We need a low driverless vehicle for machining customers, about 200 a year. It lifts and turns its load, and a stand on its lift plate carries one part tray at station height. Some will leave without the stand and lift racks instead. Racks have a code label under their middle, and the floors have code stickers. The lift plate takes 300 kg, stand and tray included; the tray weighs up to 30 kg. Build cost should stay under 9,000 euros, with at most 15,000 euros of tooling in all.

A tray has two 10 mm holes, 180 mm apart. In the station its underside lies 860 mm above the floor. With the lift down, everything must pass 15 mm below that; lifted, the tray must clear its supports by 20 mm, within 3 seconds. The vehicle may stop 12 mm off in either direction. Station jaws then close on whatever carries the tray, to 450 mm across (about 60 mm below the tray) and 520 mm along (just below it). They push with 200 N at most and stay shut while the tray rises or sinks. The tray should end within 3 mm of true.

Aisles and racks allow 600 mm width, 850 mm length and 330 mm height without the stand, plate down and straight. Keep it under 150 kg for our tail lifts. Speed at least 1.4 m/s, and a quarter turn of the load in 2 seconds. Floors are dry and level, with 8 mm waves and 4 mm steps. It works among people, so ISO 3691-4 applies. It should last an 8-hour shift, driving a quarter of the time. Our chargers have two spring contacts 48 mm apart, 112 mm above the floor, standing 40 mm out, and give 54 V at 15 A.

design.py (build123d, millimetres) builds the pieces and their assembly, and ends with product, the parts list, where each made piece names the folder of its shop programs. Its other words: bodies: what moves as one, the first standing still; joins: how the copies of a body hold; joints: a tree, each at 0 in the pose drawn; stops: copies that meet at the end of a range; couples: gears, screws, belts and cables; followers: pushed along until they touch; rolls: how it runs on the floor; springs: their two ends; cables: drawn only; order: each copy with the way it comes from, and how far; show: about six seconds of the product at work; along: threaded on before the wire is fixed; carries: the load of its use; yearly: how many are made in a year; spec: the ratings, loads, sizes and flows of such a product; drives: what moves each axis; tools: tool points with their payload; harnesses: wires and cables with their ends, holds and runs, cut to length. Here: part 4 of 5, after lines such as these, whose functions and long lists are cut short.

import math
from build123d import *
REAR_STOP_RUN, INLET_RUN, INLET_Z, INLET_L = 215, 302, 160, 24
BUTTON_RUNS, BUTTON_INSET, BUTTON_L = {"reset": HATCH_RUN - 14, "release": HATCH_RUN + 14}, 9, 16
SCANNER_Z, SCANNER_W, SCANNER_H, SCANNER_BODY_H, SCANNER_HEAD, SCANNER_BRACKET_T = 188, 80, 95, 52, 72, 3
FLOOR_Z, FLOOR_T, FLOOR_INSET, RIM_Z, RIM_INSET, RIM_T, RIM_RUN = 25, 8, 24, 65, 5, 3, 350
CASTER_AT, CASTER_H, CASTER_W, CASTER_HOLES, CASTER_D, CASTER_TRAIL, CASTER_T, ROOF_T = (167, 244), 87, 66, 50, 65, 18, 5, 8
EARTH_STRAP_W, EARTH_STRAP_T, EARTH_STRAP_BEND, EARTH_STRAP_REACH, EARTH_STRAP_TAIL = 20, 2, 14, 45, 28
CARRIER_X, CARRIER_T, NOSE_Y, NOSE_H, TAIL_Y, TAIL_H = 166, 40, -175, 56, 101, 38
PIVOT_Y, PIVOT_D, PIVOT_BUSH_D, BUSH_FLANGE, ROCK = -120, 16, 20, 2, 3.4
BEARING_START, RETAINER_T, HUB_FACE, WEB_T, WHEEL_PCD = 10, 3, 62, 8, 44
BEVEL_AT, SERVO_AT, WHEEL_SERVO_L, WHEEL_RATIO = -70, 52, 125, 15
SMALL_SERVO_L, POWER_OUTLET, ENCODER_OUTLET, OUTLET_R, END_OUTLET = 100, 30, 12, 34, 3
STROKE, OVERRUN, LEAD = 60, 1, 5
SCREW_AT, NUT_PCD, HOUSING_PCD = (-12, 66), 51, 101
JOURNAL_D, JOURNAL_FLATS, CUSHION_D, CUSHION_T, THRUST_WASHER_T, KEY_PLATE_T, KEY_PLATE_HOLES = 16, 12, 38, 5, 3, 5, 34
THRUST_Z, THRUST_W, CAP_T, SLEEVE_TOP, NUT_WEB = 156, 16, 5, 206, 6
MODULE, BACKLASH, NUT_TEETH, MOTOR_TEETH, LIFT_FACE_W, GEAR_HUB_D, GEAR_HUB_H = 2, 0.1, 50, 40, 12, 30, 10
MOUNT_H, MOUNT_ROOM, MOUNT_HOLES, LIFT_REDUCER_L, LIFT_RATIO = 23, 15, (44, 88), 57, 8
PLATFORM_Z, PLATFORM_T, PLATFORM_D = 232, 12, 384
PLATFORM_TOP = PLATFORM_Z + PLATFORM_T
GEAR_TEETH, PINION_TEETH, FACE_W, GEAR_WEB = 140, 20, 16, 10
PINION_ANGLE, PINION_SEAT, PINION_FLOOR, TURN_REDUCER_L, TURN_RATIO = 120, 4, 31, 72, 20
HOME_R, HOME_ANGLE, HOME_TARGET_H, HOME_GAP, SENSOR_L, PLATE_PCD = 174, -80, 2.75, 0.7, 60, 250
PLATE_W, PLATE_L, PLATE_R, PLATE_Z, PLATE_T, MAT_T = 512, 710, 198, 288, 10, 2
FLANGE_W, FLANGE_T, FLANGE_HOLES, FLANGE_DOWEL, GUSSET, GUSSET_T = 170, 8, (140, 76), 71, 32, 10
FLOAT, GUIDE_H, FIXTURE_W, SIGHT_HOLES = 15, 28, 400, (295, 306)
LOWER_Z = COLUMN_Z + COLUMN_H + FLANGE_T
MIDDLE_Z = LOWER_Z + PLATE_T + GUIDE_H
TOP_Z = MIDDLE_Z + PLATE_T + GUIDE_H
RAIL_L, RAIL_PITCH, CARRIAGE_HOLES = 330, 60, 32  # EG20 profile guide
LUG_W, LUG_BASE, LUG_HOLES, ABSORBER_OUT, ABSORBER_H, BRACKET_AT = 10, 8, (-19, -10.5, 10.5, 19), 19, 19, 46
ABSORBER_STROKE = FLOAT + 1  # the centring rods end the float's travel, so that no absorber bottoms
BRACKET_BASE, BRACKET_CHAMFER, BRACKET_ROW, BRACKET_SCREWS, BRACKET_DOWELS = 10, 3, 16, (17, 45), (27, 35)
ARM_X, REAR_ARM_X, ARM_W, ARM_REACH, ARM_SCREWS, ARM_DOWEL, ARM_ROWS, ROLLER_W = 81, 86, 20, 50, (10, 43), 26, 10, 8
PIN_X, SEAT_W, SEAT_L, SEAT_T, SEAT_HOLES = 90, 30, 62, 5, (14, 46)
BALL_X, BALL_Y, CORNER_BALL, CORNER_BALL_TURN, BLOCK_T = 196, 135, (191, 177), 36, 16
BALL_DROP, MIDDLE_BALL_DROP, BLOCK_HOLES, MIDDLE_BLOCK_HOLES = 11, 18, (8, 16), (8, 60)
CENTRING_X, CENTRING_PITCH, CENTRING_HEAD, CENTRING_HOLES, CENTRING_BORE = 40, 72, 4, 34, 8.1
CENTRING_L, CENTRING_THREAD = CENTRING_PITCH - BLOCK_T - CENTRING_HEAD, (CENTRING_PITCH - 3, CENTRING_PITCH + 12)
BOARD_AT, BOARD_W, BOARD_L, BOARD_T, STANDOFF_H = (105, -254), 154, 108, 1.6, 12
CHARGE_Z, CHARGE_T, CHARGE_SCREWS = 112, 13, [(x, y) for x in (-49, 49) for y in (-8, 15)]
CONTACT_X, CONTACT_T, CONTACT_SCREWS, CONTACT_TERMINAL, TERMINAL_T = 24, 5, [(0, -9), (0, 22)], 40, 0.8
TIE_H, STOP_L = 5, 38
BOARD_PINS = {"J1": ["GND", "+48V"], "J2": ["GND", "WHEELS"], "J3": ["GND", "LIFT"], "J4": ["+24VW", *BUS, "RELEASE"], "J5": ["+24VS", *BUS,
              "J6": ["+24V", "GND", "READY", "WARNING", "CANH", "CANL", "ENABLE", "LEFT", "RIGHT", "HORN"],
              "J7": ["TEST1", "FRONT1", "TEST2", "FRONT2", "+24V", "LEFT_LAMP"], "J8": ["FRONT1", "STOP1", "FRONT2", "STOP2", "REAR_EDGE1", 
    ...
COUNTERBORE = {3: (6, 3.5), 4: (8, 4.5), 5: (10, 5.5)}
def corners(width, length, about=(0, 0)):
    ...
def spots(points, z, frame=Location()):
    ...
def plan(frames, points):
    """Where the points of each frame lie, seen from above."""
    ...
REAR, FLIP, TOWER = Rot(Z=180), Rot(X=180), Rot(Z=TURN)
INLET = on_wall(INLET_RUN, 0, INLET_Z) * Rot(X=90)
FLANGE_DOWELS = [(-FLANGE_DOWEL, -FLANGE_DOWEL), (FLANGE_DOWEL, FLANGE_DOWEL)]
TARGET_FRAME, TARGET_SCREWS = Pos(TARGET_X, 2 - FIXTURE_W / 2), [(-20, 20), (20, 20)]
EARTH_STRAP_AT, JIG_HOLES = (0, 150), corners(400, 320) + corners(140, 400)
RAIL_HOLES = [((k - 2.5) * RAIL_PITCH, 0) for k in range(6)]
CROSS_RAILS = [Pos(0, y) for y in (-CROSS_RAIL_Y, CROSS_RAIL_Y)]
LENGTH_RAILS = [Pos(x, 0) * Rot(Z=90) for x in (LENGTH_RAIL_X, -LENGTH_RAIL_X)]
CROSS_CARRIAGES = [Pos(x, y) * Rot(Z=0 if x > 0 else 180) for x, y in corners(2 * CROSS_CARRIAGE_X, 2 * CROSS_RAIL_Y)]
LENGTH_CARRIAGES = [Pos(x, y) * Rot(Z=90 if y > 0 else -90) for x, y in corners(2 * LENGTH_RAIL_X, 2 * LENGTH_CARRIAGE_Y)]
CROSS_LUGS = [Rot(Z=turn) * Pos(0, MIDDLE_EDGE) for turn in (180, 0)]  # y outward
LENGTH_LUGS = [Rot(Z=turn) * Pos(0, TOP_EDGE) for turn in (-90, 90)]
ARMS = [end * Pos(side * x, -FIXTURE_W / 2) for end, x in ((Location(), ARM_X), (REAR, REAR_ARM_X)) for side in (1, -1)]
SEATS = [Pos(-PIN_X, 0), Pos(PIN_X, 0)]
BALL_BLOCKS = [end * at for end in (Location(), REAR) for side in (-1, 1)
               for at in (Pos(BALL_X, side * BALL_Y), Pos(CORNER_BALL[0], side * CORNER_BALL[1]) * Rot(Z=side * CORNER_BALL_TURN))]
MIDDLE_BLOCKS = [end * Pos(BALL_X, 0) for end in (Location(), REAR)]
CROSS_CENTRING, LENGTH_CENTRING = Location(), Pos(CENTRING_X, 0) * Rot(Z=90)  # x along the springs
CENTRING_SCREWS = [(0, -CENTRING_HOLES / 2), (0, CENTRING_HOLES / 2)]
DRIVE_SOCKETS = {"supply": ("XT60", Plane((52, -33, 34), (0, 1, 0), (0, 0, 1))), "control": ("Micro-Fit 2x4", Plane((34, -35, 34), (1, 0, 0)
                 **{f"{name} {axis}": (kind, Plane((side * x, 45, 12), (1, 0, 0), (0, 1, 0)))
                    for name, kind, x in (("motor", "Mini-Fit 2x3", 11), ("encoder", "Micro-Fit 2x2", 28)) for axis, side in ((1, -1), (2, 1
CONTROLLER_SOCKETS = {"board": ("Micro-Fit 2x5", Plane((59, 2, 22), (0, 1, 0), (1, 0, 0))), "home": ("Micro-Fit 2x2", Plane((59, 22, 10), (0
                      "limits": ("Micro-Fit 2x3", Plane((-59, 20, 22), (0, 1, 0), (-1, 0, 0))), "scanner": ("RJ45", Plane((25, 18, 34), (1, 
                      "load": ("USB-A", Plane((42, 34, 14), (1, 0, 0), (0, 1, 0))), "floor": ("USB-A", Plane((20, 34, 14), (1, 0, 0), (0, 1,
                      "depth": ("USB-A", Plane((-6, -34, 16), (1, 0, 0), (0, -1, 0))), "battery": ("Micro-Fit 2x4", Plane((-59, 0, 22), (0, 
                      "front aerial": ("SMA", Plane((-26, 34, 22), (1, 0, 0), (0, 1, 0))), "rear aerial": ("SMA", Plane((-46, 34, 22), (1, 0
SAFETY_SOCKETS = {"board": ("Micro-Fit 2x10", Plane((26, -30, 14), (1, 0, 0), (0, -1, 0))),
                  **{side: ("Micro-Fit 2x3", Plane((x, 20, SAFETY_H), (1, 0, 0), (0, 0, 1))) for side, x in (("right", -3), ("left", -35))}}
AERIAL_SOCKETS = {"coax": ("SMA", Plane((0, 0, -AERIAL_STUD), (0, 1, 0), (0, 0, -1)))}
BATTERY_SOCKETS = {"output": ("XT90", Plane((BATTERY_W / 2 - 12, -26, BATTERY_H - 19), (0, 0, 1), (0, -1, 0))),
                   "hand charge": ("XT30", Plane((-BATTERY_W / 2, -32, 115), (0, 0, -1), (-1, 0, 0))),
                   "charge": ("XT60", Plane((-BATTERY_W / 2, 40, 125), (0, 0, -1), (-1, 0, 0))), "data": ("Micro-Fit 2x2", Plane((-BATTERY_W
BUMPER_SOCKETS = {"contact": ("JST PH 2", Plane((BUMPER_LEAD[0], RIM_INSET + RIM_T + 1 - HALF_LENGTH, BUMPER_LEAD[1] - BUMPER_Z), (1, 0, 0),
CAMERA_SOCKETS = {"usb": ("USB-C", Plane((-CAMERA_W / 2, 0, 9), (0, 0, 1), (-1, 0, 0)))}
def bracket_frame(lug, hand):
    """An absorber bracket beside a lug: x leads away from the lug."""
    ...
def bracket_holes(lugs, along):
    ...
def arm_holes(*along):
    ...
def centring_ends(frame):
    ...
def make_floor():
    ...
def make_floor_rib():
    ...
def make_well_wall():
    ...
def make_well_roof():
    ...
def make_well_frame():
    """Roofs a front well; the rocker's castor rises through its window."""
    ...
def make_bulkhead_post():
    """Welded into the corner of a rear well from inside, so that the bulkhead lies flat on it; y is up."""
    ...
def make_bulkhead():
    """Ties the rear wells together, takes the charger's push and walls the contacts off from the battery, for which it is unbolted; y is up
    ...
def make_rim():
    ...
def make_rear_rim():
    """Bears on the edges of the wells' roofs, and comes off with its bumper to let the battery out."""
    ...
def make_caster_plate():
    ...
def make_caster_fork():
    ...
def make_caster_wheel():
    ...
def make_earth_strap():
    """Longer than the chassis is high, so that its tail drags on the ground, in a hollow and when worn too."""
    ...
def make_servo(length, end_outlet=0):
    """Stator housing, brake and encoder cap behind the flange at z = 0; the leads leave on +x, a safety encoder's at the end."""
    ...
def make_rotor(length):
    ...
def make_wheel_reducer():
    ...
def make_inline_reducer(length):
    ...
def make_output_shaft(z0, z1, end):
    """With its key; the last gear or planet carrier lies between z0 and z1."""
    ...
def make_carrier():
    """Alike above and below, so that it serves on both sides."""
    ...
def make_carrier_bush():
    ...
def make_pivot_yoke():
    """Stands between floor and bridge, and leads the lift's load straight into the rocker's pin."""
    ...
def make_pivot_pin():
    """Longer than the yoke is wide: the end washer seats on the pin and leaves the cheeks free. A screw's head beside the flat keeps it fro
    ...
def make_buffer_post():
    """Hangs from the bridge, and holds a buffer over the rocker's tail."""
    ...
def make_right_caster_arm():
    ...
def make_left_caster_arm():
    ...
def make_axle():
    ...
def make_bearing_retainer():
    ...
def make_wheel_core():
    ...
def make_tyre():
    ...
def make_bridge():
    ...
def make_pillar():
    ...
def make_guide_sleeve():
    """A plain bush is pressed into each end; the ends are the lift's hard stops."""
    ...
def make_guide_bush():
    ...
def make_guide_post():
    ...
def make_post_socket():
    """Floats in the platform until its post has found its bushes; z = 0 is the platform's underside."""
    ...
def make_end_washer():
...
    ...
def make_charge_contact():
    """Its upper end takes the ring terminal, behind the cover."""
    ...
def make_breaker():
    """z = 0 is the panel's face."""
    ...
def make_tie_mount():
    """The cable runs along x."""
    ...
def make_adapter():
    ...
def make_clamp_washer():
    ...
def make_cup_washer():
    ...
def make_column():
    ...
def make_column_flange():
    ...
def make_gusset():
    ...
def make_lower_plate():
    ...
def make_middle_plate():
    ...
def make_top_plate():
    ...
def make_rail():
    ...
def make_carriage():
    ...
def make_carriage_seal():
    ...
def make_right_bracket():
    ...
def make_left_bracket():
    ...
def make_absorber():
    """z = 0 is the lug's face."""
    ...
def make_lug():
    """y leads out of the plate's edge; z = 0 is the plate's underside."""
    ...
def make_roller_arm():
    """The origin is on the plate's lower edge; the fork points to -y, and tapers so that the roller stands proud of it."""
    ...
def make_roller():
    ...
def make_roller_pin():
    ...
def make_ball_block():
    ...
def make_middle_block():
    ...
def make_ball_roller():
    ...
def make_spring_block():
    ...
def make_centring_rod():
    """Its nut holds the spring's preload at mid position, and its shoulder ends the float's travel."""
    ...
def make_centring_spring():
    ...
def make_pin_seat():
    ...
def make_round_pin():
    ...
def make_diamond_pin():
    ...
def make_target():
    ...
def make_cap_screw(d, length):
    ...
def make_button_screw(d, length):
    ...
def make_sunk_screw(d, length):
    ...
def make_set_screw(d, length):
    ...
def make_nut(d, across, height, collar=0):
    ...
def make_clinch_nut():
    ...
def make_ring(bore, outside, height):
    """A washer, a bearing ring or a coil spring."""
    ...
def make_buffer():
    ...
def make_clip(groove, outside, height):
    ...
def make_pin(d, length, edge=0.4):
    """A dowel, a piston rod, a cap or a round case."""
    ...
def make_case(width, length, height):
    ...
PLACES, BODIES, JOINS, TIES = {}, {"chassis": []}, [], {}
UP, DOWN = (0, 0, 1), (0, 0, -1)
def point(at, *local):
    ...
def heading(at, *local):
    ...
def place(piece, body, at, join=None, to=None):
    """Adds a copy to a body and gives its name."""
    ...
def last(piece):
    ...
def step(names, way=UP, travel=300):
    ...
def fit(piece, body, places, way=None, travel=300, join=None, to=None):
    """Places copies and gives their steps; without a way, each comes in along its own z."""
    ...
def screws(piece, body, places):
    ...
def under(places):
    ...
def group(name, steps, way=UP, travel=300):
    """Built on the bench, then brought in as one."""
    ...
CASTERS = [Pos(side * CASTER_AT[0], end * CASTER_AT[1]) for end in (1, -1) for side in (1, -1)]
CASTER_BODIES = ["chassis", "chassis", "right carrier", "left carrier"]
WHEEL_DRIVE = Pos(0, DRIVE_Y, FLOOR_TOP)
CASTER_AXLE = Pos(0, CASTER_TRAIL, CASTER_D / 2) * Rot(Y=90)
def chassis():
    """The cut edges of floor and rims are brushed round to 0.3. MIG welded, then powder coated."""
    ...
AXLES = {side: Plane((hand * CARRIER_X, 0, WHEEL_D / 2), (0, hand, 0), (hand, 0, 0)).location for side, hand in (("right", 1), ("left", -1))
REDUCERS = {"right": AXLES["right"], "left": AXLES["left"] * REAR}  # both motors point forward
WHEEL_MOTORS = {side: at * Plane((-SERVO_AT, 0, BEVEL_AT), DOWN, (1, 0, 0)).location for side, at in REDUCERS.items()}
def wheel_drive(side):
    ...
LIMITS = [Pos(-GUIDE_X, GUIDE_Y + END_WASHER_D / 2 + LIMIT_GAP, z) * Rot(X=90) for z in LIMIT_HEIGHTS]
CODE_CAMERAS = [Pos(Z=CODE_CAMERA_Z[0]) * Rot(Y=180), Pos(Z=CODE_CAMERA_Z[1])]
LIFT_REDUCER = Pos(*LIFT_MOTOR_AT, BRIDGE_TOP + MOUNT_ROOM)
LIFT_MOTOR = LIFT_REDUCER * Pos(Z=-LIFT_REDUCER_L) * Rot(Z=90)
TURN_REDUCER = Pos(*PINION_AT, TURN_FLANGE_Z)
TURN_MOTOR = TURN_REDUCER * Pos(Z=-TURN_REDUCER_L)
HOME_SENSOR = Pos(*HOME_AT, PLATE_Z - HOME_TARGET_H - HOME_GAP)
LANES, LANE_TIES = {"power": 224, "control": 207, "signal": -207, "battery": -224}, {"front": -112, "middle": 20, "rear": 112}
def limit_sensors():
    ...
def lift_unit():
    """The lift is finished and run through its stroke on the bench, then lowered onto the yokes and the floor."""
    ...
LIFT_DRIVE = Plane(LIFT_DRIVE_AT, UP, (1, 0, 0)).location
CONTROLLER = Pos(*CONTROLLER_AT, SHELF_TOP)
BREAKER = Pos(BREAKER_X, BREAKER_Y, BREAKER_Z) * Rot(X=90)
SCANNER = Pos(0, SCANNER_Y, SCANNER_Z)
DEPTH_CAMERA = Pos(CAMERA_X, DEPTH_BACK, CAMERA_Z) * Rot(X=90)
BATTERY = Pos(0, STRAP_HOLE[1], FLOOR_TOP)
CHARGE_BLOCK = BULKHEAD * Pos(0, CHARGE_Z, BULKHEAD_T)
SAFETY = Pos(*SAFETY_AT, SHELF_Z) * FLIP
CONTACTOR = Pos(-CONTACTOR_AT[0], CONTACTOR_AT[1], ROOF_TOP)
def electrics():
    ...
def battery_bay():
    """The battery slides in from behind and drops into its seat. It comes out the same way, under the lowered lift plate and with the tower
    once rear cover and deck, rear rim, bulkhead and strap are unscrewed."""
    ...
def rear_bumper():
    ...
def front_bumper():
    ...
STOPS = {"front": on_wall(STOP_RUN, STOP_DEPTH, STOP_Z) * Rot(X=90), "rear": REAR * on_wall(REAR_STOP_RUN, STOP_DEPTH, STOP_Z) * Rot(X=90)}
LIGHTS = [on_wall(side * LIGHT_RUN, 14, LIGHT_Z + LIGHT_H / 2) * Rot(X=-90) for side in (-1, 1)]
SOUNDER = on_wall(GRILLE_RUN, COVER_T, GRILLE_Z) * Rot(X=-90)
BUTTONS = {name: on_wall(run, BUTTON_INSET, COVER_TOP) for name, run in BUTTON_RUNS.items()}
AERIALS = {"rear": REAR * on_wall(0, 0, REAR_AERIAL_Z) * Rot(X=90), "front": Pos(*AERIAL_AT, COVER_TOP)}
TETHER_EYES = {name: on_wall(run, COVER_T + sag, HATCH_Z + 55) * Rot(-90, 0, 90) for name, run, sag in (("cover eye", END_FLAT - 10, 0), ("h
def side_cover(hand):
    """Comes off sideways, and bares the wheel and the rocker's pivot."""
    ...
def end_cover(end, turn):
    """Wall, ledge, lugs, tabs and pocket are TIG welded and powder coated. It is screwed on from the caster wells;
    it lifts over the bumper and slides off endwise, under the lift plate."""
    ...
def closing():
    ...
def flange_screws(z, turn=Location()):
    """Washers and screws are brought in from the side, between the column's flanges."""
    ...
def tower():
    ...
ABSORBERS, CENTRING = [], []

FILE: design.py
def float_stage(plate, body, moving, z, rails, carriages, lugs, centring):
    """What stands on a plate whose top is at z, and carries the next one."""
    face = TOWER * Pos(Z=z)
    steps = fit("Rail", body, [face * at for at in rails]) + screws("Screw M5x16", body, spots(plan(rails, RAIL_HOLES), 7, face))
    for at in (face * at for at in carriages):
        steps += step([place("Carriage", moving, at), place("Carriage seal", moving, at), place("Carriage seal", moving, at * REAR)], heading(at, 1, 0, 0), 200)
    steps += fit("Dowel 4", body, spots(bracket_holes(lugs, BRACKET_DOWELS), -8, face), join="press", to=plate)
    for lug in lugs:
        for hand, piece in ((1, "Right bracket"), (-1, "Left bracket")):
            at = face * bracket_frame(lug, hand)
            axis = at * Pos(LUG_W / 2 - BRACKET_AT, 0, ABSORBER_H) * Rot(Y=90)
            ABSORBERS.append((axis, body))
            plunger = f"plunger {len(ABSORBERS)}"
            unit = fit(piece, body, [at])
            unit += step([place("Absorber", body, axis), place("Absorber rod", plunger, axis * Pos(Z=10)), place("Absorber cap", plunger, axis)], heading(axis), 110)
            unit += fit("Absorber nut", body, [at * Pos(Z=ABSORBER_H) * Rot(Y=-90) * Rot(Z=30)], travel=50)
            steps += group(f"absorber {len(ABSORBERS)}", unit)
    steps += screws("Screw M5x12", body, spots(bracket_holes(lugs, BRACKET_SCREWS), BRACKET_BASE - COUNTERBORE[5][1], face))
    for side, block in zip((-1, 1), centring_ends(centring)):
        axis = face * centring * Pos(Z=GUIDE_H / 2) * Rot(Y=90 * side) * Pos(Z=BLOCK_T / 2)
        CENTRING.append((axis, body))
        name = f"centring rod {len(CENTRING)}"
        unit = fit("Centring rod", name, [axis]) + fit("Centring spring", name, [axis * Pos(Z=CENTRING_HEAD)], travel=90)
        unit += fit("Spring block", body, [face * block], heading(axis), 40)
        unit += fit("Nut M8", name, [axis * Pos(Z=CENTRING_PITCH)], travel=20)  # set so that the rod just meets the centred plate
        steps += group(name, unit)
    return steps + screws("Screw M4x25", body, spots(plan(centring_ends(centring), CENTRING_SCREWS), 20, face))


def floating_plate(piece, body, z, lugs, centring):
    face = TOWER * Pos(Z=z)
    steps = fit(piece, body, [face])
    for lug in (face * at for at in lugs):
        steps += fit("Lug", body, [lug], heading(lug, 0, 1, 0), 80)
        steps += screws("Screw M4x16", body, [lug * Pos(x, LUG_BASE, PLATE_T / 2) * Rot(X=-90) for x in LUG_HOLES])
    block = face * centring * FLIP
    return steps + fit("Spring block", body, [block]) + screws("Screw M4x25", body, spots(CENTRING_SCREWS, 20, block))


ROLLERS = [TOWER * arm * Pos(0, -ARM_REACH, TOP_Z) * Rot(Y=90) for arm in ARMS]


def fixture():
    sunk = lambda size, z: z + PLATE_T - COUNTERBORE[size][1]
    squares = corners(CARRIAGE_HOLES, CARRIAGE_HOLES)
    body = "turntable"
    lower = fit("Lower plate", body, [TOWER * Pos(Z=LOWER_Z)]) + fit("Dowel 6", body, spots(FLANGE_DOWELS, LOWER_Z - 5, TOWER), DOWN, 30, "press", "Lower plate-1")
    steps = group("lower plate", lower) + flange_screws(LOWER_Z - FLANGE_T, FLIP)
    steps += fit("Target", body, [TOWER * TARGET_FRAME * Pos(Z=LOWER_Z)], (0, -1, 0))
    steps += screws("Screw M5x12", body, under(spots(TARGET_SCREWS, LOWER_Z - 3, TOWER * TARGET_FRAME)))
    steps += float_stage("Lower plate-1", body, "cross float", LOWER_Z + PLATE_T, CROSS_RAILS, CROSS_CARRIAGES, CROSS_LUGS, CROSS_CENTRING)

    body = "cross float"
    middle = floating_plate("Middle plate", body, MIDDLE_Z, CROSS_LUGS, CROSS_CENTRING)
    for piece, frames, drop, pattern in (("Ball block", BALL_BLOCKS, BALL_DROP, BLOCK_HOLES), ("Middle block", MIDDLE_BLOCKS, MIDDLE_BALL_DROP, MIDDLE_BLOCK_HOLES)):
        blocks = [TOWER * at * Pos(Z=MIDDLE_Z) for at in frames]
        middle += fit(piece, body, blocks, DOWN) + screws("Screw M3x12", body, spots(plan(frames, corners(*pattern)), sunk(3, MIDDLE_Z), TOWER))
        middle += fit("Ball roller", body, [at * Pos(BLOCK_T / 2, 0, -drop) * Rot(Y=90) for at in blocks], travel=40)
    steps += group("middle plate", middle) + screws("Screw M5x10", body, spots(plan(CROSS_CARRIAGES, squares), sunk(5, MIDDLE_Z), TOWER))
    steps += float_stage("Middle plate-1", body, "length float", MIDDLE_Z + PLATE_T, LENGTH_RAILS, LENGTH_CARRIAGES, LENGTH_LUGS, LENGTH_CENTRING)

    body = "length float"
    top = floating_plate("Top plate", body, TOP_Z, LENGTH_LUGS, LENGTH_CENTRING)
    top += fit("Dowel 4", body, spots(plan(ARMS, arm_holes(ARM_DOWEL)), TOP_Z - 8, TOWER), join="press", to="Top plate-1")
    for k, (at, axis) in enumerate(zip(ARMS, ROLLERS), 1):
        arm = fit("Roller arm", body, [TOWER * at * Pos(Z=TOP_Z)]) + fit("Roller", f"roller {k}", [axis], UP, 30)
        arm += fit("Roller pin", body, [axis * Pos(Z=ARM_W / 2)], travel=30, join="press", to=last("Roller arm"))
        arm += fit("E-clip", body, [axis * Pos(Z=-ARM_W / 2 - 0.7)], heading(axis, -1, 0, 0), 20)
        top += group(f"roller arm {k}", arm, DOWN)
    top += screws("Screw M4x12", body, spots(plan(ARMS, arm_holes(*ARM_SCREWS)), sunk(4, TOP_Z), TOWER))
    for at, pin in zip(SEATS, ("Round pin", "Diamond pin")):
        face = TOWER * at * Pos(Z=TOP_Z + PLATE_T)
        top += group(pin.lower(), fit("Pin seat", body, [face * Pos(Z=-SEAT_T)]) + fit(pin, body, [face], join="press", to=last("Pin seat")))
        top += screws("Sunk screw M4x10", body, spots(corners(*SEAT_HOLES), 0, face))
    return steps + group("top plate", top) + screws("Screw M5x10", body, spots(plan(LENGTH_CARRIAGES, squares), sunk(5, TOP_Z), TOWER))


ORDER = (chassis() + limit_sensors() + wheel_drive("right") + wheel_drive("left") + lift_unit() + electrics() + battery_bay() + side_cover(1) + side_cover(-1)
         + rear_bumper() + end_cover("rear", REAR) + front_bumper() + end_cover("front", Location()) + closing() + tower() + fixture())


# ---------------------------------------------------------------- motion
def joint(name, kind, on, at, axis=UP, moves=None, **more):
    return {"name": name, "type": kind, "on": on, "moves": moves or name, "at": point(at), "axis": heading(at, *axis), **more}


JOINTS = [
    joint("lift", "slide", "chassis", Pos(Z=PLATFORM_Z), range=[0, STROKE]),
    joint("turntable", "hinge", "lift", Pos(Z=PLATFORM_TOP + 11)),
    joint("cross float", "slide", "turntable", TOWER * Pos(Z=MIDDLE_Z), (1, 0, 0), range=[-FLOAT, FLOAT]),
    joint("length float", "slide", "cross float", TOWER * Pos(Z=TOP_Z), (0, 1, 0), range=[-FLOAT, FLOAT]),
    joint("lift nut", "hinge", "chassis", Pos(*SCREW_AT, THRUST_Z + THRUST_W)),
    joint("lift gear", "hinge", "chassis", LIFT_REDUCER),
    joint("lift rotor", "hinge", "chassis", LIFT_MOTOR),
    joint("pinion", "hinge", "lift", TURN_REDUCER),
    joint("turn rotor", "hinge", "lift", TURN_MOTOR),
    *[one for side, at in AXLES.items() for one in (
        joint(f"{side} suspension", "hinge", "chassis", Pos(point(REDUCERS[side], PIVOT_Y, 0, CARRIER_T / 2)), (1, 0, 0), f"{side} carrier",
              range=[-ROCK, ROCK], holds_by="load"),  # the floor sets it
        joint(f"{side} wheel", "hinge", f"{side} carrier", Pos(point(at, 0, 0, BEARING_START + 15)), (1, 0, 0)),
        joint(f"{side} rotor", "hinge", f"{side} carrier", WHEEL_MOTORS[side]))],
    *[one for k, at in enumerate(CASTERS, 1) for one in (
        joint(f"caster {k}", "hinge", CASTER_BODIES[k - 1], at * Pos(Z=CASTER_H - 13)), joint(f"caster wheel {k}", "hinge", f"caster {k}", at * CASTER_AXLE))],
    joint("earth strap", "hinge", "chassis", Pos(*EARTH_STRAP_AT, FLOOR_Z) * Pos(0, EARTH_STRAP_BEND, -EARTH_STRAP_T / 2), (1, 0, 0),
          range=[0, 15], flexes="Earth strap-1", holds_by="load"),  # the rubber bends as the floor rises
    *[joint(f"{end} stop", "slide", "chassis", at, DOWN, range=[0, 4]) for end, at in STOPS.items()],
    *[joint(f"{name} button", "slide", "chassis", at, DOWN, range=[0, 1.5]) for name, at in BUTTONS.items()],
    *[joint(f"plunger {k}", "slide", body, at * Pos(Z=35), range=[0, ABSORBER_STROKE]) for k, (at, body) in enumerate(ABSORBERS, 1)],
    *[joint(f"centring rod {k}", "slide", body, at * Pos(Z=CENTRING_PITCH - BLOCK_T / 2), range=[0, FLOAT]) for k, (at, body) in enumerate(CENTRING, 1)],
    *[joint(f"roller {k}", "hinge", "length float", at) for k, at in enumerate(ROLLERS, 1)],
]
COUPLES = [
    {"follows": "lift nut", "drive": "lift", "ratio": -360 / LEAD, "between": ["Ball nut-1", "Ball screw-1"], "unit": True},
    {"follows": "lift gear", "drive": "lift nut", "ratio": -NUT_TEETH / MOTOR_TEETH, "between": ["Motor gear-1", "Nut gear-1"]},
    {"follows": "lift rotor", "drive": "lift gear", "ratio": LIFT_RATIO, "between": ["Lift rotor-1", "Lift reducer shaft-1"], "unit": True},
    {"follows": "pinion", "drive": "turntable", "ratio": -GEAR_TEETH / PINION_TEETH, "between": ["Pinion-1", "Ring gear-1"]},
    {"follows": "turn rotor", "drive": "pinion", "ratio": TURN_RATIO, "between": ["Turn rotor-1", "Turn reducer shaft-1"], "unit": True},
    *[{"follows": f"{side} rotor", "drive": f"{side} wheel", "ratio": ratio, "between": [f"Wheel rotor-{k}", f"Wheel reducer shaft-{k}"], "unit": True}
      for k, side, ratio in ((1, "right", WHEEL_RATIO), (2, "left", -WHEEL_RATIO))],
]
# Wheels: 1.27 N m x 15 x 0.92. Lift: 0.64 N m x 10 x 0.92 on a 5 mm lead at 0.85, less the guides' friction. Turntable: 0.64 N m x 140 x 0.9.
DRIVES = [
    *[{"joint": f"{side} wheel", "by": [f"Wheel motor-{k}", f"Wheel rotor-{k}"], "rated": 17.5, "peak": 50, "speed": 1200, "brake": True} for k, side in enumerate(AXLES, 1)],
    {"joint": "lift", "by": ["Lift motor-1", "Lift rotor-1"], "rated": 5300, "peak": 10000, "speed": 25, "brake": True},
    {"joint": "turntable", "by": ["Turn motor-1", "Turn rotor-1"], "rated": 80, "peak": 200, "speed": 128, "brake": True},
]
SPRINGS = [{"copy": f"Centring spring-{k}", "from": [f"centring rod {k}", point(at, 0, 0, CENTRING_HEAD)], "to": [body, point(at, 0, 0, CENTRING_HEAD + CENTRING_L)]}
           for k, (at, body) in enumerate(CENTRING, 1)]
ROCKER_STOPS = [{"joint": f"{side} suspension", "at": angle, "between": [f"Carrier-{k}", f"Buffer-{buffer}"]}
                for k, side in enumerate(AXLES, 1) for buffer, angle in ((k, -ROCK), (k + 2, ROCK))]
TETHER = {"d": 1.5, "finish": "black nylon cord",
          "through": [["chassis", point(at, 0, 0, TIE_H + 0.8), list(way)] for at, way in zip(TETHER_EYES.values(), (DOWN, UP))]}


# ---------------------------------------------------------------- wiring
def plug(copy, frame, sockets, name, **more):
    kind, plane = sockets[name]
    at = frame * plane.location
    return {"on": copy, "by": kind, "at": point(at), "out": heading(at), "row": heading(at, 1, 0, 0), **more}


def header(ref, **more):
    return {"board": "Power board-1", "ref": ref, **more}


def lead(copy, frame, at, out, by="lead", **more):
    return {"on": copy, "by": by, "at": point(frame, *at), "out": heading(frame, *out), **more}


def stop_terminals(copy, end):
    return lead(copy, STOPS[end], (0, 0, -STOP_L), DOWN, "ferrule", row=heading(STOPS[end], 1, 0, 0), pitch=4.5)


def inline(side, mate):
    """A half of the plug pair at which the rear cover parts from the chassis."""
    at = Pos(112, 347, 178) * Rot(Z=-20)
    return {"by": "Micro-Fit 2x2", "at": point(at), "out": heading(at, side, 0, 0), "row": list(UP), "mates": mate}


def tie(name, bundle):
    copy, at = TIES[name]
    return {"tie": copy, "at": point(at, 0, 0, TIE_H + 0.3 + bundle / 2), "along": heading(at, 1, 0, 0)}


def lane(name, bundle):
    return {end: tie(f"{name} {end}", bundle) for end in LANE_TIES}


def wires(ref, first_pin, to, colours, amps):
    """Consecutive pins of a header to pins 1, 2, 3 ... of another end."""
    return [[BOARD_PINS[ref][first_pin - 1 + k], f"{ref}.{first_pin + k}", f"{to}.{k + 1}", colour, amps] for k, colour in enumerate(colours)]


def cable(kind, d, start, end, cores, shift=0):
    return {"kind": kind, "d": d, "from": start, "to": end, "cores": [[net, str(k), str(k + shift), colour, amps] for k, (net, colour, amps) in enumerate(cores, 1)]}


def bus_cable(ref, end, d):
    colours = ("white", "brown", "green", "yellow", "grey", "pink", "blue", "red", "black", "violet")  # DIN 47100 pairs
    return cable(f"{len(BOARD_PINS[ref])}x0.25 twisted pair cable", d, ref, end,
                 [(net, colour, 0.9 if net.startswith(("+24V", "GND")) else 0.05) for net, colour in zip(BOARD_PINS[ref], colours)])


def sensor_cable(start, end, signal, shift=0):
    return cable("3x0.14 robot cable", 3.2, start, end, [("+24V", "brown", 0.02), ("GND", "blue", 0.02), (signal, "black", 0.01)], shift)


def single(name, after, start, end, way, **content):
    return {"name": name, "after": after, "ends": {"a": start, "b": end}, "runs": [["a", *way, "b"]], **content}


def coax(start, end):
    return {"kind": "RG316 coax", "d": 2.5, "from": start, "to": end}


def motor_leads(name, motor, frame, length, drive, axis, power_way, encoder_way, ties=()):
    """The leads of a motor that moves are tied down before their plugs."""
    copy, at = f"Servo drive-{drive}", (WHEEL_DRIVE, LIFT_DRIVE)[drive - 1]
    kind, d, amps = (("6x1.5 robot cable", 8.8, 10), ("6x0.75 robot cable", 7.2, 6))[drive - 1]
    power = [("U", "brown", amps), ("V", "black", amps), ("W", "grey", amps), ("FRAME", "green-yellow", 0), ("BRAKE+", "red", 0.3), ("BRAKE-", "blue", 0.3)]
    encoder = [("+5V", "red", 0.1), ("0V", "black", 0.1), ("DATA+", "blue", 0.01), ("DATA-", "white", 0.01)]
    leads = [single(f"{name} motor", copy, lead(motor, frame, (OUTLET_R, 0, -POWER_OUTLET), (1, 0, 0)),
                    plug(copy, at, DRIVE_SOCKETS, f"motor {axis}", keyed=f"coding {axis}", amps=13, mm2=1.5),  # high-current contacts
                    power_way, cables=[cable(kind, d, "a", "b", power)]),
             single(f"{name} encoder", copy, lead(motor, frame, (OUTLET_R, 0, ENCODER_OUTLET - length), (1, 0, 0)),
                    plug(copy, at, DRIVE_SOCKETS, f"encoder {axis}", keyed=f"coding {axis}"), encoder_way, cables=[cable("4x0.14 screened robot cable", 4.4, "a", "b", encoder)])]
    for harness, mount in zip(leads, ties):
        harness["holds"] = {"tie": tie(mount, harness["cables"][0]["d"])}
    return leads


def speed_lead(side, motor, way):
    """From a wheel's safety encoder straight to the safety controller."""
    cores = zip(("+5V", "0V", "SIN+", "SIN-", "COS+", "COS-"), ("red", "blue", "white", "brown", "pink", "black"), [0.1] * 2 + [0.01] * 4)
    return single(f"{side.title()} wheel speed", "@shelf", lead(motor, WHEEL_MOTORS[side], (0, 0, -WHEEL_SERVO_L - END_OUTLET), DOWN),
                  plug("Safety controller-1", SAFETY, SAFETY_SOCKETS, side, keyed=f"coding {side}"), way,
                  holds={"tie": tie(f"{side} speed", 5)}, cables=[cable("6x0.14 screened robot cable", 5, "a", "b", cores)])


def camera_lead(name, start, way, **more):
    return single(f"{name.title()} camera", "Power board-1", start, plug("Controller-1", CONTROLLER, CONTROLLER_SOCKETS, name), way,
                  cables=[{"kind": "USB cable", "d": 3.6, "from": "a", "to": "b", "amps": 0.4}], **more)


MAINS, HEAVY, MEDIUM = ([f"AWG{size} silicone {colour}" for colour in ("black", "red")] for size in (8, 10, 12))
STOP_WIRES, BUMPER_WIRES, LAMP_WIRES, BUTTON_WIRES = ([f"AWG24 {colour}" for colour in colours]
                                                      for colours in (("yellow", "yellow", "orange", "orange"), ("brown", "white"), ("red", "blue"), ("red", "grey")))
SAFETY_WIRES = [f"AWG24 {colour}" for colour in ("red", "black", "yellow", "orange", "brown", "white", "violet", "yellow", "orange", "grey",
                                                 "white", "brown", "green", "pink", "grey", "blue", "violet", "brown", "white", "pink")]

# Rails: 48 V 26 A from the battery through the 30 A breaker to the power board. There F1 (25 A) feeds the wheel drive, F2 (15 A) the drive
#   of lift and turntable, and F3 (5 A) three converters for 24 V 1.67 A each. They carry 1.15 A (controller, cameras, sensors, lights), 0.85 A
#   (the wheel drive's logic, encoders and brakes) and 1.35 A (the same of the other drive, safety controller and scanner).
#   The controller gives 5 V 1.5 A to the cameras. The drives' choppers take the braking energy that the battery doesn't.
# Charging (54 V 15 A): the contacts are dead until the controller, at the dock, closes the contactor; it reads the battery's BMS over CAN.
# With a flat battery: the hand charger (54 V 8 A) plugs into the rear cover, reaches the pack past the contactor and wakes its BMS. A 48 V jump
#   pack on J13, behind the hatch, feeds the three converters alone (F4, D4; D3 blocks the way back), so that brake release and contactor work.
# Wheel motors, with brakes and encoders: servo drive 1, axes 1 and 2. Lift and turntable motors: servo drive 2, axes 1 and 2.
# The safety controller needs nothing of the navigation controller. It reads speed and direction from each wheel's safety encoder, and by them
#   picks the scanner's field over two opposed lines (FIELD1, FIELD2): 0.35 m up to 0.3 m/s, else 1.5 m. It allows 1.6 m/s forward, and
#   0.15 m/s in reverse, where nothing scans, or away from a pressed bumper while the reset button is held.
# It watches both stop buttons (two pulse-tested channels), both bumpers (8k2) and the scanner's two outputs. Any of them drops READY, the
#   quick-stop input of both drives, which brake at 1.5 m/s2 (0.82 m from full speed). Both STO lines drop, and the brakes fall in, at standstill,
#   or at once if a speed passes that ramp or its limit (stop category 1), until the reset button is pressed.
#   The release button lifts the wheel brakes, so that the vehicle can be pushed.
# Lights and sounder: Q1 to Q3 on the board, by "Front left" and "Front right".
# Scanner, cameras, the lift's two limit sensors and the turntable's home sensor: the controller, each by the cable of its name.
HARNESSES = [
    *motor_leads("Left wheel", "Wheel motor-2", WHEEL_MOTORS["left"], WHEEL_SERVO_L, 1, 1, [155, "tie", 44.5], [87, "tie", 33.5], ("motor 1", "encoder 1")),
    *motor_leads("Right wheel", "Wheel motor-1", WHEEL_MOTORS["right"], WHEEL_SERVO_L, 1, 2, [155, "tie", 44.5], [87, "tie", 33.5], ("motor 2", "encoder 2")),
    speed_lead("right", "Wheel motor-1", [53, "tie", 120]),
    speed_lead("left", "Wheel motor-2", [53, "tie", 135]),
    *motor_leads("Lift", "Lift motor-1", LIFT_MOTOR, SMALL_SERVO_L, 2, 1, [145], [170]),
    *motor_leads("Turntable", "Turn motor-1", TURN_MOTOR, SMALL_SERVO_L, 2, 2, [165, "tie", 86], [185, "tie", 85], ("turn motor", "turn encoder")),
    camera_lead("floor", lead("Code camera-1", CODE_CAMERAS[0], (0, -15, 0), (0, -1, 0)), [140, "tie", 95], holds={"tie": tie("floor", 3.6)}),
    camera_lead("load", lead("Code camera-2", CODE_CAMERAS[1], (0, -15, 0), (0, -1, 0)), [115, "tie", 95], holds={"tie": tie("load", 3.6)}),
    camera_lead("depth", plug("Depth camera-1", DEPTH_CAMERA, CAMERA_SOCKETS, "usb"), [95]),
    single("Scanner", "@scanner", lead("Scanner-1", SCANNER, (-10, SCANNER_W / 2, 42), (0, 1, 0)), plug("Controller-1", CONTROLLER, CONTROLLER_SOCKETS, "scanner"), [110],
           cables=[{"kind": "Cat6 cable", "d": 4.5, "from": "a", "to": "b"}]),
    single("Scanner outputs", "@scanner", header("J12"), lead("Scanner-1", SCANNER, (24, SCANNER_W / 2, 36), (0, 1, 0)), [70],
           cables=[cable("7x0.25 cable", 5.2, "a", "b", zip(BOARD_PINS["J12"], ("brown", "blue", "white", "black", "grey", "pink", "violet"), [0.25] * 2 + [0.02] * 5))]),
    single("Home sensor", "Power board-1", lead("Sensor-3", HOME_SENSOR, (0, 0, -SENSOR_L), DOWN), plug("Controller-1", CONTROLLER, CONTROLLER_SOCKETS, "home"),
           [175, [35, -160, 135], "shelf", 45], holds={"shelf": tie("home", 3.2)}, cables=[sensor_cable("a", "b", "HOME")]),
    {"name": "Limit sensors", "after": "Power board-1",
     "ends": {"low": lead("Sensor-1", LIMITS[0], (0, 0, -SENSOR_L), DOWN), "high": lead("Sensor-2", LIMITS[1], (0, 0, -SENSOR_L), DOWN),
              "inputs": plug("Controller-1", CONTROLLER, CONTROLLER_SOCKETS, "limits")},
     "holds": lane("signal", 6.4),
     "runs": [["low", 196, [-185, 162, 120], "rear"], ["high", 145, [-180, 160, 155], "rear"], ["rear", 93, "middle", 133, "front", 155, "inputs"]],
     "cables": [sensor_cable("low", "inputs", "LOW"), sensor_cable("high", "inputs", "HIGH", 3)]},
    {"name": "Controller", "after": "Power board-1", "ends": {"J6": header("J6"), "io": plug("Controller-1", CONTROLLER, CONTROLLER_SOCKETS, "board")},
     "runs": [{"via": ["J6", 95, "io"], "cover": "twisted"}],
     "wires": wires("J6", 1, "io", [f"AWG22 {colour}" for colour in ("red", "black", "orange", "violet", "yellow", "green", "white", "blue", "grey", "brown")], 1.1)},
    {"name": "Safety controller", "after": "Power board-1", "ends": {"J11": header("J11"), "io": plug("Safety controller-1", SAFETY, SAFETY_SOCKETS, "board")},
     "runs": [["J11", 90, [62, -186, 165], "io"]], "wires": wires("J11", 1, "io", SAFETY_WIRES, 0.15)},
    {"name": "Wheel supply", "after": "Power board-1",
     "ends": {"J2": header("J2", mm2=6), "drive": plug("Servo drive-1", WHEEL_DRIVE, DRIVE_SOCKETS, "supply", mm2=6)},  # solder cups for AWG10
     "holds": {"tie": tie("wheel supply", 10.6)}, "runs": [["J2", 145, [78, -318, 205], "tie", 50, "drive"]], "wires": wires("J2", 1, "drive", HEAVY, 20)},
    {"name": "Wheel control", "after": "Power board-1", "ends": {"J4": header("J4"), "drive": plug("Servo drive-1", WHEEL_DRIVE, DRIVE_SOCKETS, "control")},
     "holds": {"tie": tie("wheel control", 5.8)}, "runs": [["J4", 130, [52, -318, 196], "tie", 55, "drive"]], "cables": [bus_cable("J4", "drive", 5.8)]},

    {"name": "Power", "after": "@battery strap",
     "ends": {"battery": plug("Battery-1", BATTERY, BATTERY_SOCKETS, "output"), "J1": header("J1"), "J3": header("J3"),
              "drive": plug("Servo drive-2", LIFT_DRIVE, DRIVE_SOCKETS, "supply"),
              "breaker": lead("Breaker-1", BREAKER, (0, 0, -42), DOWN, "ferrule", row=[1, 0, 0], pitch=18)},
     "holds": {**lane("power", 14), "side": tie("wing power", 9.2), "shelf": tie("breaker", 12.4), "fork": {"at": [192, -157, 192], "along": [-1, -0.3, -0.1]}},
     "runs": [["battery", 205, [130, 180, 225], [190, 170, 215], "rear"], ["drive", 60, "side", 150, "rear"], {"via": ["rear", 93, "middle", 133, "front", 62, "fork"], "cover": "braid"},
              ["fork", 57, "J1"], ["fork", 115, "J3"], ["fork", 160, [145, -165, 165], [105, -182, 136], "shelf", 58, "breaker"]],
     "wires": [["GND", "battery.1", "J1.1", MAINS[0], 26], ["BATTERY", "battery.2", "breaker.1", MAINS[1], 26], ["+48V", "breaker.2", "J1.2", MAINS[1], 26],
               *wires("J3", 1, "drive", MEDIUM, 10)]},
    {"name": "Charge", "after": "@bulkhead",
     "ends": {"battery": plug("Battery-1", BATTERY, BATTERY_SOCKETS, "charge"),
              "contactor": lead("Contactor-1", CONTACTOR, (0, 30, 20), (0, 1, 0), "spade 6.3", row=[1, 0, 0], pitch=16),
              **{name: lead(f"Terminal screw M4x6-{k}", CHARGE_BLOCK * at, (0, CONTACT_TERMINAL, CHARGE_T + CONTACT_T), way, "ring M4", row=heading(CHARGE_BLOCK))
                 for k, (name, at, way) in enumerate(zip(("minus", "plus"), CONTACTS, ((0.8, 0.6, 0), (1, 0, 0))), 1)}},
     "holds": {"tie": tie("charge", 9.2), "fork": {"at": [-140, 328, 132], "along": [0.7, 0.7, 0]}},
     "runs": [["battery", 75, "fork"], ["contactor", 57, "fork"], ["fork", 61, "tie"], ["tie", 140, [-66, 352, 152], [-40, 354, 173], "minus"], ["tie", 64, "plus"]],
     "wires": [["CHARGE-", "battery.1", "minus.1", MEDIUM[0], 15], ["CHARGE+", "battery.2", "contactor.2", MEDIUM[1], 15], ["DOCK+", "contactor.1", "plus.1", MEDIUM[1], 15]]},
    single("Hand charge", "@rear cover", lead("Charge socket-1", REAR * INLET, (0, 0, -INLET_L), DOWN), plug("Battery-1", BATTERY, BATTERY_SOCKETS, "hand charge"), [125],
           wires=[["HAND-", "a.1", "b.1", "AWG16 silicone black", 8], ["HAND+", "a.2", "b.2", "AWG16 silicone red", 8]]),
    {"name": "Rear signals", "after": "@front cover",
     "ends": {"io": plug("Controller-1", CONTROLLER, CONTROLLER_SOCKETS, "battery"), "bms": plug("Battery-1", BATTERY, BATTERY_SOCKETS, "data"),
              "coil": lead("Contactor-1", CONTACTOR, (0, -22, 24), (0, -1, 0)), "radio": plug("Controller-1", CONTROLLER, CONTROLLER_SOCKETS, "rear aerial"),
              "aerial": plug("Aerial-1", AERIALS["rear"], AERIAL_SOCKETS, "coax", exit=[-1, 0, 0])},
     "holds": {**lane("battery", 7), "cover": tie("aerial", 2.5)},
     "runs": [["io", 180, "front"], ["radio", 135, "front"], {"via": ["front", 133, "middle", 93, "rear"], "cover": "braid"},
              ["rear", 175, "bms"], ["rear", 160, "coil"], ["rear", 380, [-205, 260, 205], [-135, 340, 170], "cover", 54, "aerial"]],
     "cables": [cable("4x0.25 twisted pair cable", 4.6, "io", "bms", [("BMS_CANH", "white", 0.05), ("BMS_CANL", "brown", 0.05), ("BMS_0V", "green", 0.05), ("BMS_WAKE", "yellow", 0.02)]),
                coax("radio", "aerial")],
     "wires": [[net, f"io.{k + 4}", f"coil.{k}", colour, 0.1] for k, (net, colour) in enumerate(zip(("COIL+", "COIL-"), LAMP_WIRES), 1)]},
    single("Front aerial", "@front cover", plug("Controller-1", CONTROLLER, CONTROLLER_SOCKETS, "front aerial"), plug("Aerial-2", AERIALS["front"], AERIAL_SOCKETS, "coax"),
           [130], cables=[coax("a", "b")]),
    {"name": "Rear control", "after": "@rear bumper",
     "ends": {"J5": header("J5"), "J8": header("J8"), "drive": plug("Servo drive-2", LIFT_DRIVE, DRIVE_SOCKETS, "control"),
              "stop": inline(1, "Rear stop.plug"), "bumper": plug("Bumper-1", PLACES["Bumper"][0], BUMPER_SOCKETS, "contact")},
     "holds": {**lane("control", 8.6), "side": tie("wing control", 8.6), "end": tie("drive", 5)},
     "runs": [["J5", 185, "front"], ["J8", 155, "front"], {"via": ["front", 133, "middle", 93, "rear", 138, "side", 112, "end"], "cover": "braid"},
              ["side", 64, "drive"], ["end", 55, "stop"], ["end", 165, [115, 345, 120], [75, 350, 85], "bumper"]],
     "cables": [bus_cable("J5", "drive", 5.8)], "wires": wires("J8", 1, "stop", STOP_WIRES, 0.02) + wires("J8", 5, "bumper", BUMPER_WIRES, 0.02)},
    {"name": "Rear stop", "after": "@front cover", "ends": {"plug": inline(-1, "Rear control.stop"), "stop": stop_terminals("Stop switch-1", "rear")},
     "holds": {side: tie(f"cover {side}", 3.5) for side in ("right", "left")},
     "runs": [{"via": ["plug", 75, "right", 91, "left", 200, [-120, 340, 190], [-125, 260, 205], "stop"], "cover": "twisted"}],
     "wires": [[net, f"plug.{k}", f"stop.{k}", colour, 0.02] for k, (net, colour) in enumerate(zip(BOARD_PINS["J8"], STOP_WIRES), 1)]},
    {"name": "Front left", "after": "@front cover",
     "ends": {"J7": header("J7"), "stop": stop_terminals("Stop switch-2", "front"), "light": lead("Status light-1", LIGHTS[0], (0, 0, 6), UP)},
     "holds": {"top": tie("controller", 5)}, "runs": [{"via": ["J7", 115, "top"], "cover": "braid"}, ["top", 65, "stop"], ["top", 150, "light"]],
     "wires": wires("J7", 1, "stop", STOP_WIRES, 0.02) + wires("J7", 5, "light", LAMP_WIRES, 0.05)},
    {"name": "Front right", "after": "@front cover",
     "ends": {"J9": header("J9"), "light": lead("Status light-2", LIGHTS[1], (0, 0, 6), UP), "sounder": lead("Sounder-1", SOUNDER, (-18, 0, 8), (-1, 0, 0)),
              **{name: lead(f"Push switch-{k}", at, (0, 0, -BUTTON_L), DOWN) for k, (name, at) in enumerate(BUTTONS.items(), 1)}},
     "runs": [["J9", 105, "light"], ["J9", 165, [190, -252, 210], "sounder"], ["J9", 180, "reset"], ["J9", 165, "release"]],
     "wires": (wires("J9", 1, "light", LAMP_WIRES, 0.05) + wires("J9", 3, "sounder", LAMP_WIRES, 0.03)
               + wires("J9", 5, "reset", BUTTON_WIRES, 0.02) + wires("J9", 7, "release", BUTTON_WIRES, 0.02))},
    {"name": "Front bumper", "after": "Bumper-2", "ends": {"J10": header("J10"), "bumper": plug("Bumper-2", PLACES["Bumper"][1], BUMPER_SOCKETS, "contact")},
     "holds": {"tie": tie("bumper", 3)}, "runs": [{"via": ["J10", 130, [64, -318, 195], "tie", 75, "bumper"], "cover": "twisted"}],
     "wires": wires("J10", 1, "bumper", BUMPER_WIRES, 0.02)},
]


def copies(piece, shape):
    return [at * shape for at in PLACES[piece]]


if __name__ == "__main__":
    assembly = Compound(children=[
        *copies("Floor", make_floor()),  # Floor
        *copies("Floor rib", make_floor_rib()),  # Floor rib
        *copies("Well wall", make_well_wall()),  # Well wall
        *copies("Well roof", make_well_roof()),  # Well roof
        *copies("Well frame", make_well_frame()),  # Well frame
        *copies("Bulkhead", make_bulkhead()),  # Bulkhead
        *copies("Bulkhead post", make_bulkhead_post()),  # Bulkhead post
        *copies("Rim", make_rim()),  # Rim
        *copies("Rear rim", make_rear_rim()),  # Rear rim
        *copies("Button screw M4x10", make_button_screw(4, 10)),  # Button screw M4x10
        *copies("Caster plate", make_caster_plate()),  # Caster plate
        *copies("Caster fork", make_caster_fork()),  # Caster fork
        *copies("Caster wheel", make_caster_wheel()),  # Caster wheel
        *copies("Screw M6x12", make_cap_screw(6, 12)),  # Screw M6x12
        *copies("Earth strap", make_earth_strap()),  # Earth strap
        *copies("Button screw M4x8", make_button_screw(4, 8)),  # Button screw M4x8
        *copies("Limit bracket", make_limit_bracket()),  # Limit bracket
        *copies("Screw M4x10", make_cap_screw(4, 10)),  # Screw M4x10
        *copies("Sensor", make_sensor()),  # Sensor
        *copies("Sensor nut", make_nut(8, 13, 4)),  # Sensor nut
        *copies("Axle", make_axle()),  # Axle
        *copies("Bearing retainer", make_bearing_retainer()),  # Bearing retainer
        *copies("Wheel bearing inner", make_ring(25, 33.6, 15)),  # Wheel bearing inner
        *copies("Wheel bearing outer", make_ring(33.7, 52, 15)),  # Wheel bearing outer
        *copies("Circlip", make_clip(23.9, 30, 1.2)),  # Circlip
        *copies("Carrier", make_carrier()),  # Carrier
        *copies("Carrier bush", make_carrier_bush()),  # Carrier bush
        *copies("Wheel reducer", make_wheel_reducer()),  # Wheel reducer
        *copies("Wheel reducer shaft", make_output_shaft(BEVEL_AT - 8, BEVEL_AT + 8, 35)),  # Wheel reducer shaft
        *copies("Wheel motor", make_servo(WHEEL_SERVO_L, END_OUTLET)),  # Wheel motor
        *copies("Wheel rotor", make_rotor(WHEEL_SERVO_L)),  # Wheel rotor
        *copies("Screw M5x50", make_cap_screw(5, 50)),  # Screw M5x50
        *copies("Wheel core", make_wheel_core()),  # Wheel core
        *copies("Tyre", make_tyre()),  # Tyre
        *copies("Screw M6x16", make_cap_screw(6, 16)),  # Screw M6x16
        *copies("Pivot yoke", make_pivot_yoke()),  # Pivot yoke
        *copies("Pivot pin", make_pivot_pin()),  # Pivot pin
        *copies("Right caster arm", make_right_caster_arm()),  # Right caster arm
        *copies("Left caster arm", make_left_caster_arm()),  # Left caster arm
        *copies("Screw M8x30", make_cap_screw(8, 30)),  # Screw M8x30
        *copies("Buffer", make_buffer()),  # Buffer
        *copies("Sunk screw M8x20", make_sunk_screw(8, 20)),  # Sunk screw M8x20
        *copies("Sunk screw M8x25", make_sunk_screw(8, 25)),  # Sunk screw M8x25
        *copies("Buffer post", make_buffer_post()),  # Buffer post
        *copies("Bridge", make_bridge()),  # Bridge
        *copies("Guide sleeve", make_guide_sleeve()),  # Guide sleeve
        *copies("Guide bush", make_guide_bush()),  # Guide bush
        *copies("Screw M5x20", make_cap_screw(5, 20)),  # Screw M5x20
        *copies("Nut sleeve", make_nut_sleeve()),  # Nut sleeve
        *copies("Thrust bearing inner", make_ring(50, 62, THRUST_W)),  # Thrust bearing inner
        *copies("Thrust bearing outer", make_ring(62.1, 80, THRUST_W)),  # Thrust bearing outer
        *copies("Lock nut", make_lock_nut()),  # Lock nut
        *copies("Nut housing", make_nut_housing()),  # Nut housing
        *copies("Bearing cap", make_bearing_cap()),  # Bearing cap
        *copies("Motor mount", make_motor_mount()),  # Motor mount
        *copies("Screw M6x35", make_cap_screw(6, 35)),  # Screw M6x35
        *copies("Lift reducer", make_inline_reducer(LIFT_REDUCER_L)),  # Lift reducer
        *copies("Lift reducer shaft", make_output_shaft(31 - LIFT_REDUCER_L, 39 - LIFT_REDUCER_L, 30)),  # Lift reducer shaft
        *copies("Lift motor", make_servo(SMALL_SERVO_L)),  # Lift motor
        *copies("Lift rotor", make_rotor(SMALL_SERVO_L)),  # Lift rotor
        *copies("Sunk screw M5x16", make_sunk_screw(5, 16)),  # Sunk screw M5x16
        *copies("Motor gear", make_motor_gear()),  # Motor gear
        *copies("Set screw", make_set_screw(5, 10)),  # Set screw
        *copies("Camera bracket", make_camera_bracket()),  # Camera bracket
        *copies("Code camera", make_code_camera()),  # Code camera
        *copies("Screw M3x6", make_cap_screw(3, 6)),  # Screw M3x6
        *copies("Tie mount", make_tie_mount()),  # Tie mount
        *copies("Pillar", make_pillar()),  # Pillar
        *copies("Screw M8x25", make_cap_screw(8, 25)),  # Screw M8x25
        *copies("Nut gear", make_nut_gear()),  # Nut gear
        *copies("Ball nut", make_ball_nut()),  # Ball nut
        *copies("Ball screw", make_ball_screw()),  # Ball screw
        *copies("Screw M6x25", make_cap_screw(6, 25)),  # Screw M6x25
        *copies("Platform", make_platform()),  # Platform
        *copies("Turn mount", make_turn_mount()),  # Turn mount
        *copies("Post socket", make_post_socket()),  # Post socket
        *copies("Guide post", make_guide_post()),  # Guide post
        *copies("Screw M8x20", make_cap_screw(8, 20)),  # Screw M8x20
        *copies("Turn reducer", make_inline_reducer(TURN_REDUCER_L)),  # Turn reducer
        *copies("Turn reducer shaft", make_output_shaft(31 - TURN_REDUCER_L, 39 - TURN_REDUCER_L, 30)),  # Turn reducer shaft
        *copies("Turn motor", make_servo(SMALL_SERVO_L)),  # Turn motor
        *copies("Turn rotor", make_rotor(SMALL_SERVO_L)),  # Turn rotor
        *copies("Pinion", make_pinion()),  # Pinion
        *copies("Pinion washer", make_ring(5.3, 19, 2)),  # Pinion washer
        *copies("Screw M5x12", make_cap_screw(5, 12)),  # Screw M5x12
        *copies("Slewing outer", make_slewing_outer()),  # Slewing outer
        *copies("Slewing inner", make_slewing_inner()),  # Slewing inner
        *copies("Ring gear", make_ring_gear()),  # Ring gear
        *copies("Screw M6x20", make_cap_screw(6, 20)),  # Screw M6x20
        *copies("Guard", make_guard()),  # Guard
        *copies("Thrust washer", make_thrust_washer()),  # Thrust washer
        *copies("Screw cushion", make_ring(JOURNAL_D + 0.5, CUSHION_D, CUSHION_T)),  # Screw cushion
        *copies("Key plate", make_key_plate()),  # Key plate
        *copies("Washer M10", make_ring(10.5, 20, 2)),  # Washer M10
        *copies("Nut M10", make_nut(10, 16, 8.4, 3)),  # Nut M10
        *copies("End washer", make_end_washer()),  # End washer
        *copies("Servo drive", make_servo_drive()),  # Servo drive
        *copies("Drive bracket", make_drive_bracket()),  # Drive bracket
        *copies("Clinch nut", make_clinch_nut()),  # Clinch nut
        *copies("Loom bracket", make_loom_bracket()),  # Loom bracket
        *copies("Charge block", make_charge_block()),  # Charge block
        *copies("Charge contact", make_charge_contact()),  # Charge contact
        *copies("Terminal screw M4x6", make_button_screw(4, 6)),  # Terminal screw M4x6
        *copies("Contactor", make_contactor()),  # Contactor
        *copies("Safety controller", make_safety_controller()),  # Safety controller
        *copies("Button screw M5x12", make_button_screw(5, 12)),  # Button screw M5x12
        *copies("Shelf", make_shelf()),  # Shelf
        *copies("Standoff", make_ring(3, 4.2, STANDOFF_H)),  # Standoff
        *copies("Breaker", make_breaker()),  # Breaker
        *copies("Depth camera", make_depth_camera()),  # Depth camera
        *copies("Camera glass", make_camera_glass()),  # Camera glass
        *copies("Scanner bracket", make_scanner_bracket()),  # Scanner bracket
        *copies("Scanner", make_scanner()),  # Scanner
        *copies("Button screw M4x6", make_button_screw(4, 6)),  # Button screw M4x6
        *copies("Controller", make_controller()),  # Controller
        *copies("Shelf post", make_shelf_post()),  # Shelf post
        *copies("Screw M6x10", make_cap_screw(6, 10)),  # Screw M6x10
        *copies("Power board", make_power_board()),  # Power board
        *copies("Battery strap", make_battery_strap()),  # Battery strap
        *copies("Strap pad", make_strap_pad()),  # Strap pad
        *copies("Battery", make_battery()),  # Battery
        *copies("Screw M5x8", make_cap_screw(5, 8)),  # Screw M5x8
        *copies("Side cover", make_side_cover()),  # Side cover
        *copies("Side pad", make_side_pad()),  # Side pad
        *copies("Cover foot", make_cover_foot()),  # Cover foot
        *copies("Side ledge", make_side_ledge()),  # Side ledge
        *copies("Deck tab", make_deck_tab()),  # Deck tab
        *copies("Rear cover", make_rear_cover()),  # Rear cover
        *copies("Stop pocket", make_stop_pocket()),  # Stop pocket
        *copies("Cover lug", make_cover_lug()),  # Cover lug
        *copies("Rear ledge", make_rear_ledge()),  # Rear ledge
        *copies("Stop switch", make_stop_switch()),  # Stop switch
        *copies("Stop button", make_stop_button()),  # Stop button
        *copies("Stop nut", make_nut(22, 27, 4)),  # Stop nut
        *copies("Charge socket", make_charge_socket()),  # Charge socket
        *copies("Socket nut", make_nut(22, 27, 4)),  # Socket nut
        *copies("Bumper", make_bumper()),  # Bumper
        *copies("Screw M5x16", make_cap_screw(5, 16)),  # Screw M5x16
        *copies("Front cover", make_front_cover()),  # Front cover
        *copies("Front ledge", make_front_ledge()),  # Front ledge
        *copies("Hatch seat", make_hatch_seat()),  # Hatch seat
        *copies("Hatch magnet", make_case(12, 5, 5)),  # Hatch magnet
        *copies("Light lens", make_light_lens()),  # Light lens
        *copies("Status light", make_case(70, 12, 6)),  # Status light
        *copies("Sounder", make_pin(36, 14)),  # Sounder
        *copies("Push switch", make_push_switch()),  # Push switch
        *copies("Push button", make_push_button()),  # Push button
        *copies("Push nut", make_nut(7, 10, 2)),  # Push nut
        *copies("Aerial", make_aerial()),  # Aerial
        *copies("Aerial nut", make_nut(10, 14, 3)),  # Aerial nut
        *copies("Hatch", make_hatch()),  # Hatch
        *copies("Front deck", make_front_deck()),  # Front deck
        *copies("Rear deck", make_rear_deck()),  # Rear deck
        *copies("Lift plate", make_lift_plate()),  # Lift plate
        *copies("Button screw M5x8", make_button_screw(5, 8)),  # Button screw M5x8
        *copies("Dowel 6", make_pin(6, 14, 0.6)),  # Dowel 6
        *copies("Mat", make_mat()),  # Mat
        *copies("Rating plate", make_rating_plate()),  # Rating plate
        *copies("Spacer", make_ring(10.5, 20, MAT_T)),  # Spacer
        *copies("Adapter", make_adapter()),  # Adapter
        *copies("Clamp washer", make_clamp_washer()),  # Clamp washer
        *copies("Screw M5x25", make_cap_screw(5, 25)),  # Screw M5x25
        *copies("Cup washer", make_cup_washer()),  # Cup washer
        *copies("Sunk screw M6x25", make_sunk_screw(6, 25)),  # Sunk screw M6x25
        *copies("Column flange", make_column_flange()),  # Column flange
        *copies("Column", make_column()),  # Column
        *copies("Gusset", make_gusset()),  # Gusset
        *copies("Washer M8", make_ring(8.4, 16, 1.6)),  # Washer M8
        *copies("Lower plate", make_lower_plate()),  # Lower plate
        *copies("Target", make_target()),  # Target
        *copies("Rail", make_rail()),  # Rail
        *copies("Carriage", make_carriage()),  # Carriage
        *copies("Carriage seal", make_carriage_seal()),  # Carriage seal
        *copies("Dowel 4", make_pin(4, 16)),  # Dowel 4
        *copies("Right bracket", make_right_bracket()),  # Right bracket
        *copies("Absorber", make_absorber()),  # Absorber
        *copies("Absorber rod", make_pin(6, 36)),  # Absorber rod
        *copies("Absorber cap", make_pin(13, 10, 1)),  # Absorber cap
        *copies("Absorber nut", make_nut(14, 19, 5)),  # Absorber nut
        *copies("Left bracket", make_left_bracket()),  # Left bracket
        *copies("Centring rod", make_centring_rod()),  # Centring rod
        *copies("Centring spring", make_centring_spring()),  # Centring spring
        *copies("Spring block", make_spring_block()),  # Spring block
        *copies("Nut M8", make_nut(8, 13, 6.8, 2.4)),  # Nut M8
        *copies("Screw M4x25", make_cap_screw(4, 25)),  # Screw M4x25
        *copies("Middle plate", make_middle_plate()),  # Middle plate
        *copies("Lug", make_lug()),  # Lug
        *copies("Screw M4x16", make_cap_screw(4, 16)),  # Screw M4x16
        *copies("Ball block", make_ball_block()),  # Ball block
        *copies("Screw M3x12", make_cap_screw(3, 12)),  # Screw M3x12
        *copies("Ball roller", make_ball_roller()),  # Ball roller
        *copies("Middle block", make_middle_block()),  # Middle block
        *copies("Screw M5x10", make_cap_screw(5, 10)),  # Screw M5x10
        *copies("Top plate", make_top_plate()),  # Top plate
        *copies("Roller arm", make_roller_arm()),  # Roller arm
        *copies("Roller", make_roller()),  # Roller
        *copies("Roller pin", make_roller_pin()),  # Roller pin
        *copies("E-clip", make_clip(5, 11, 0.7)),  # E-clip
        *copies("Screw M4x12", make_cap_screw(4, 12)),  # Screw M4x12
        *copies("Pin seat", make_pin_seat()),  # Pin seat
        *copies("Round pin", make_round_pin()),  # Round pin
        *copies("Sunk screw M4x10", make_sunk_screw(4, 10)),  # Sunk screw M4x10
        *copies("Diamond pin", make_diamond_pin()),  # Diamond pin
    ])
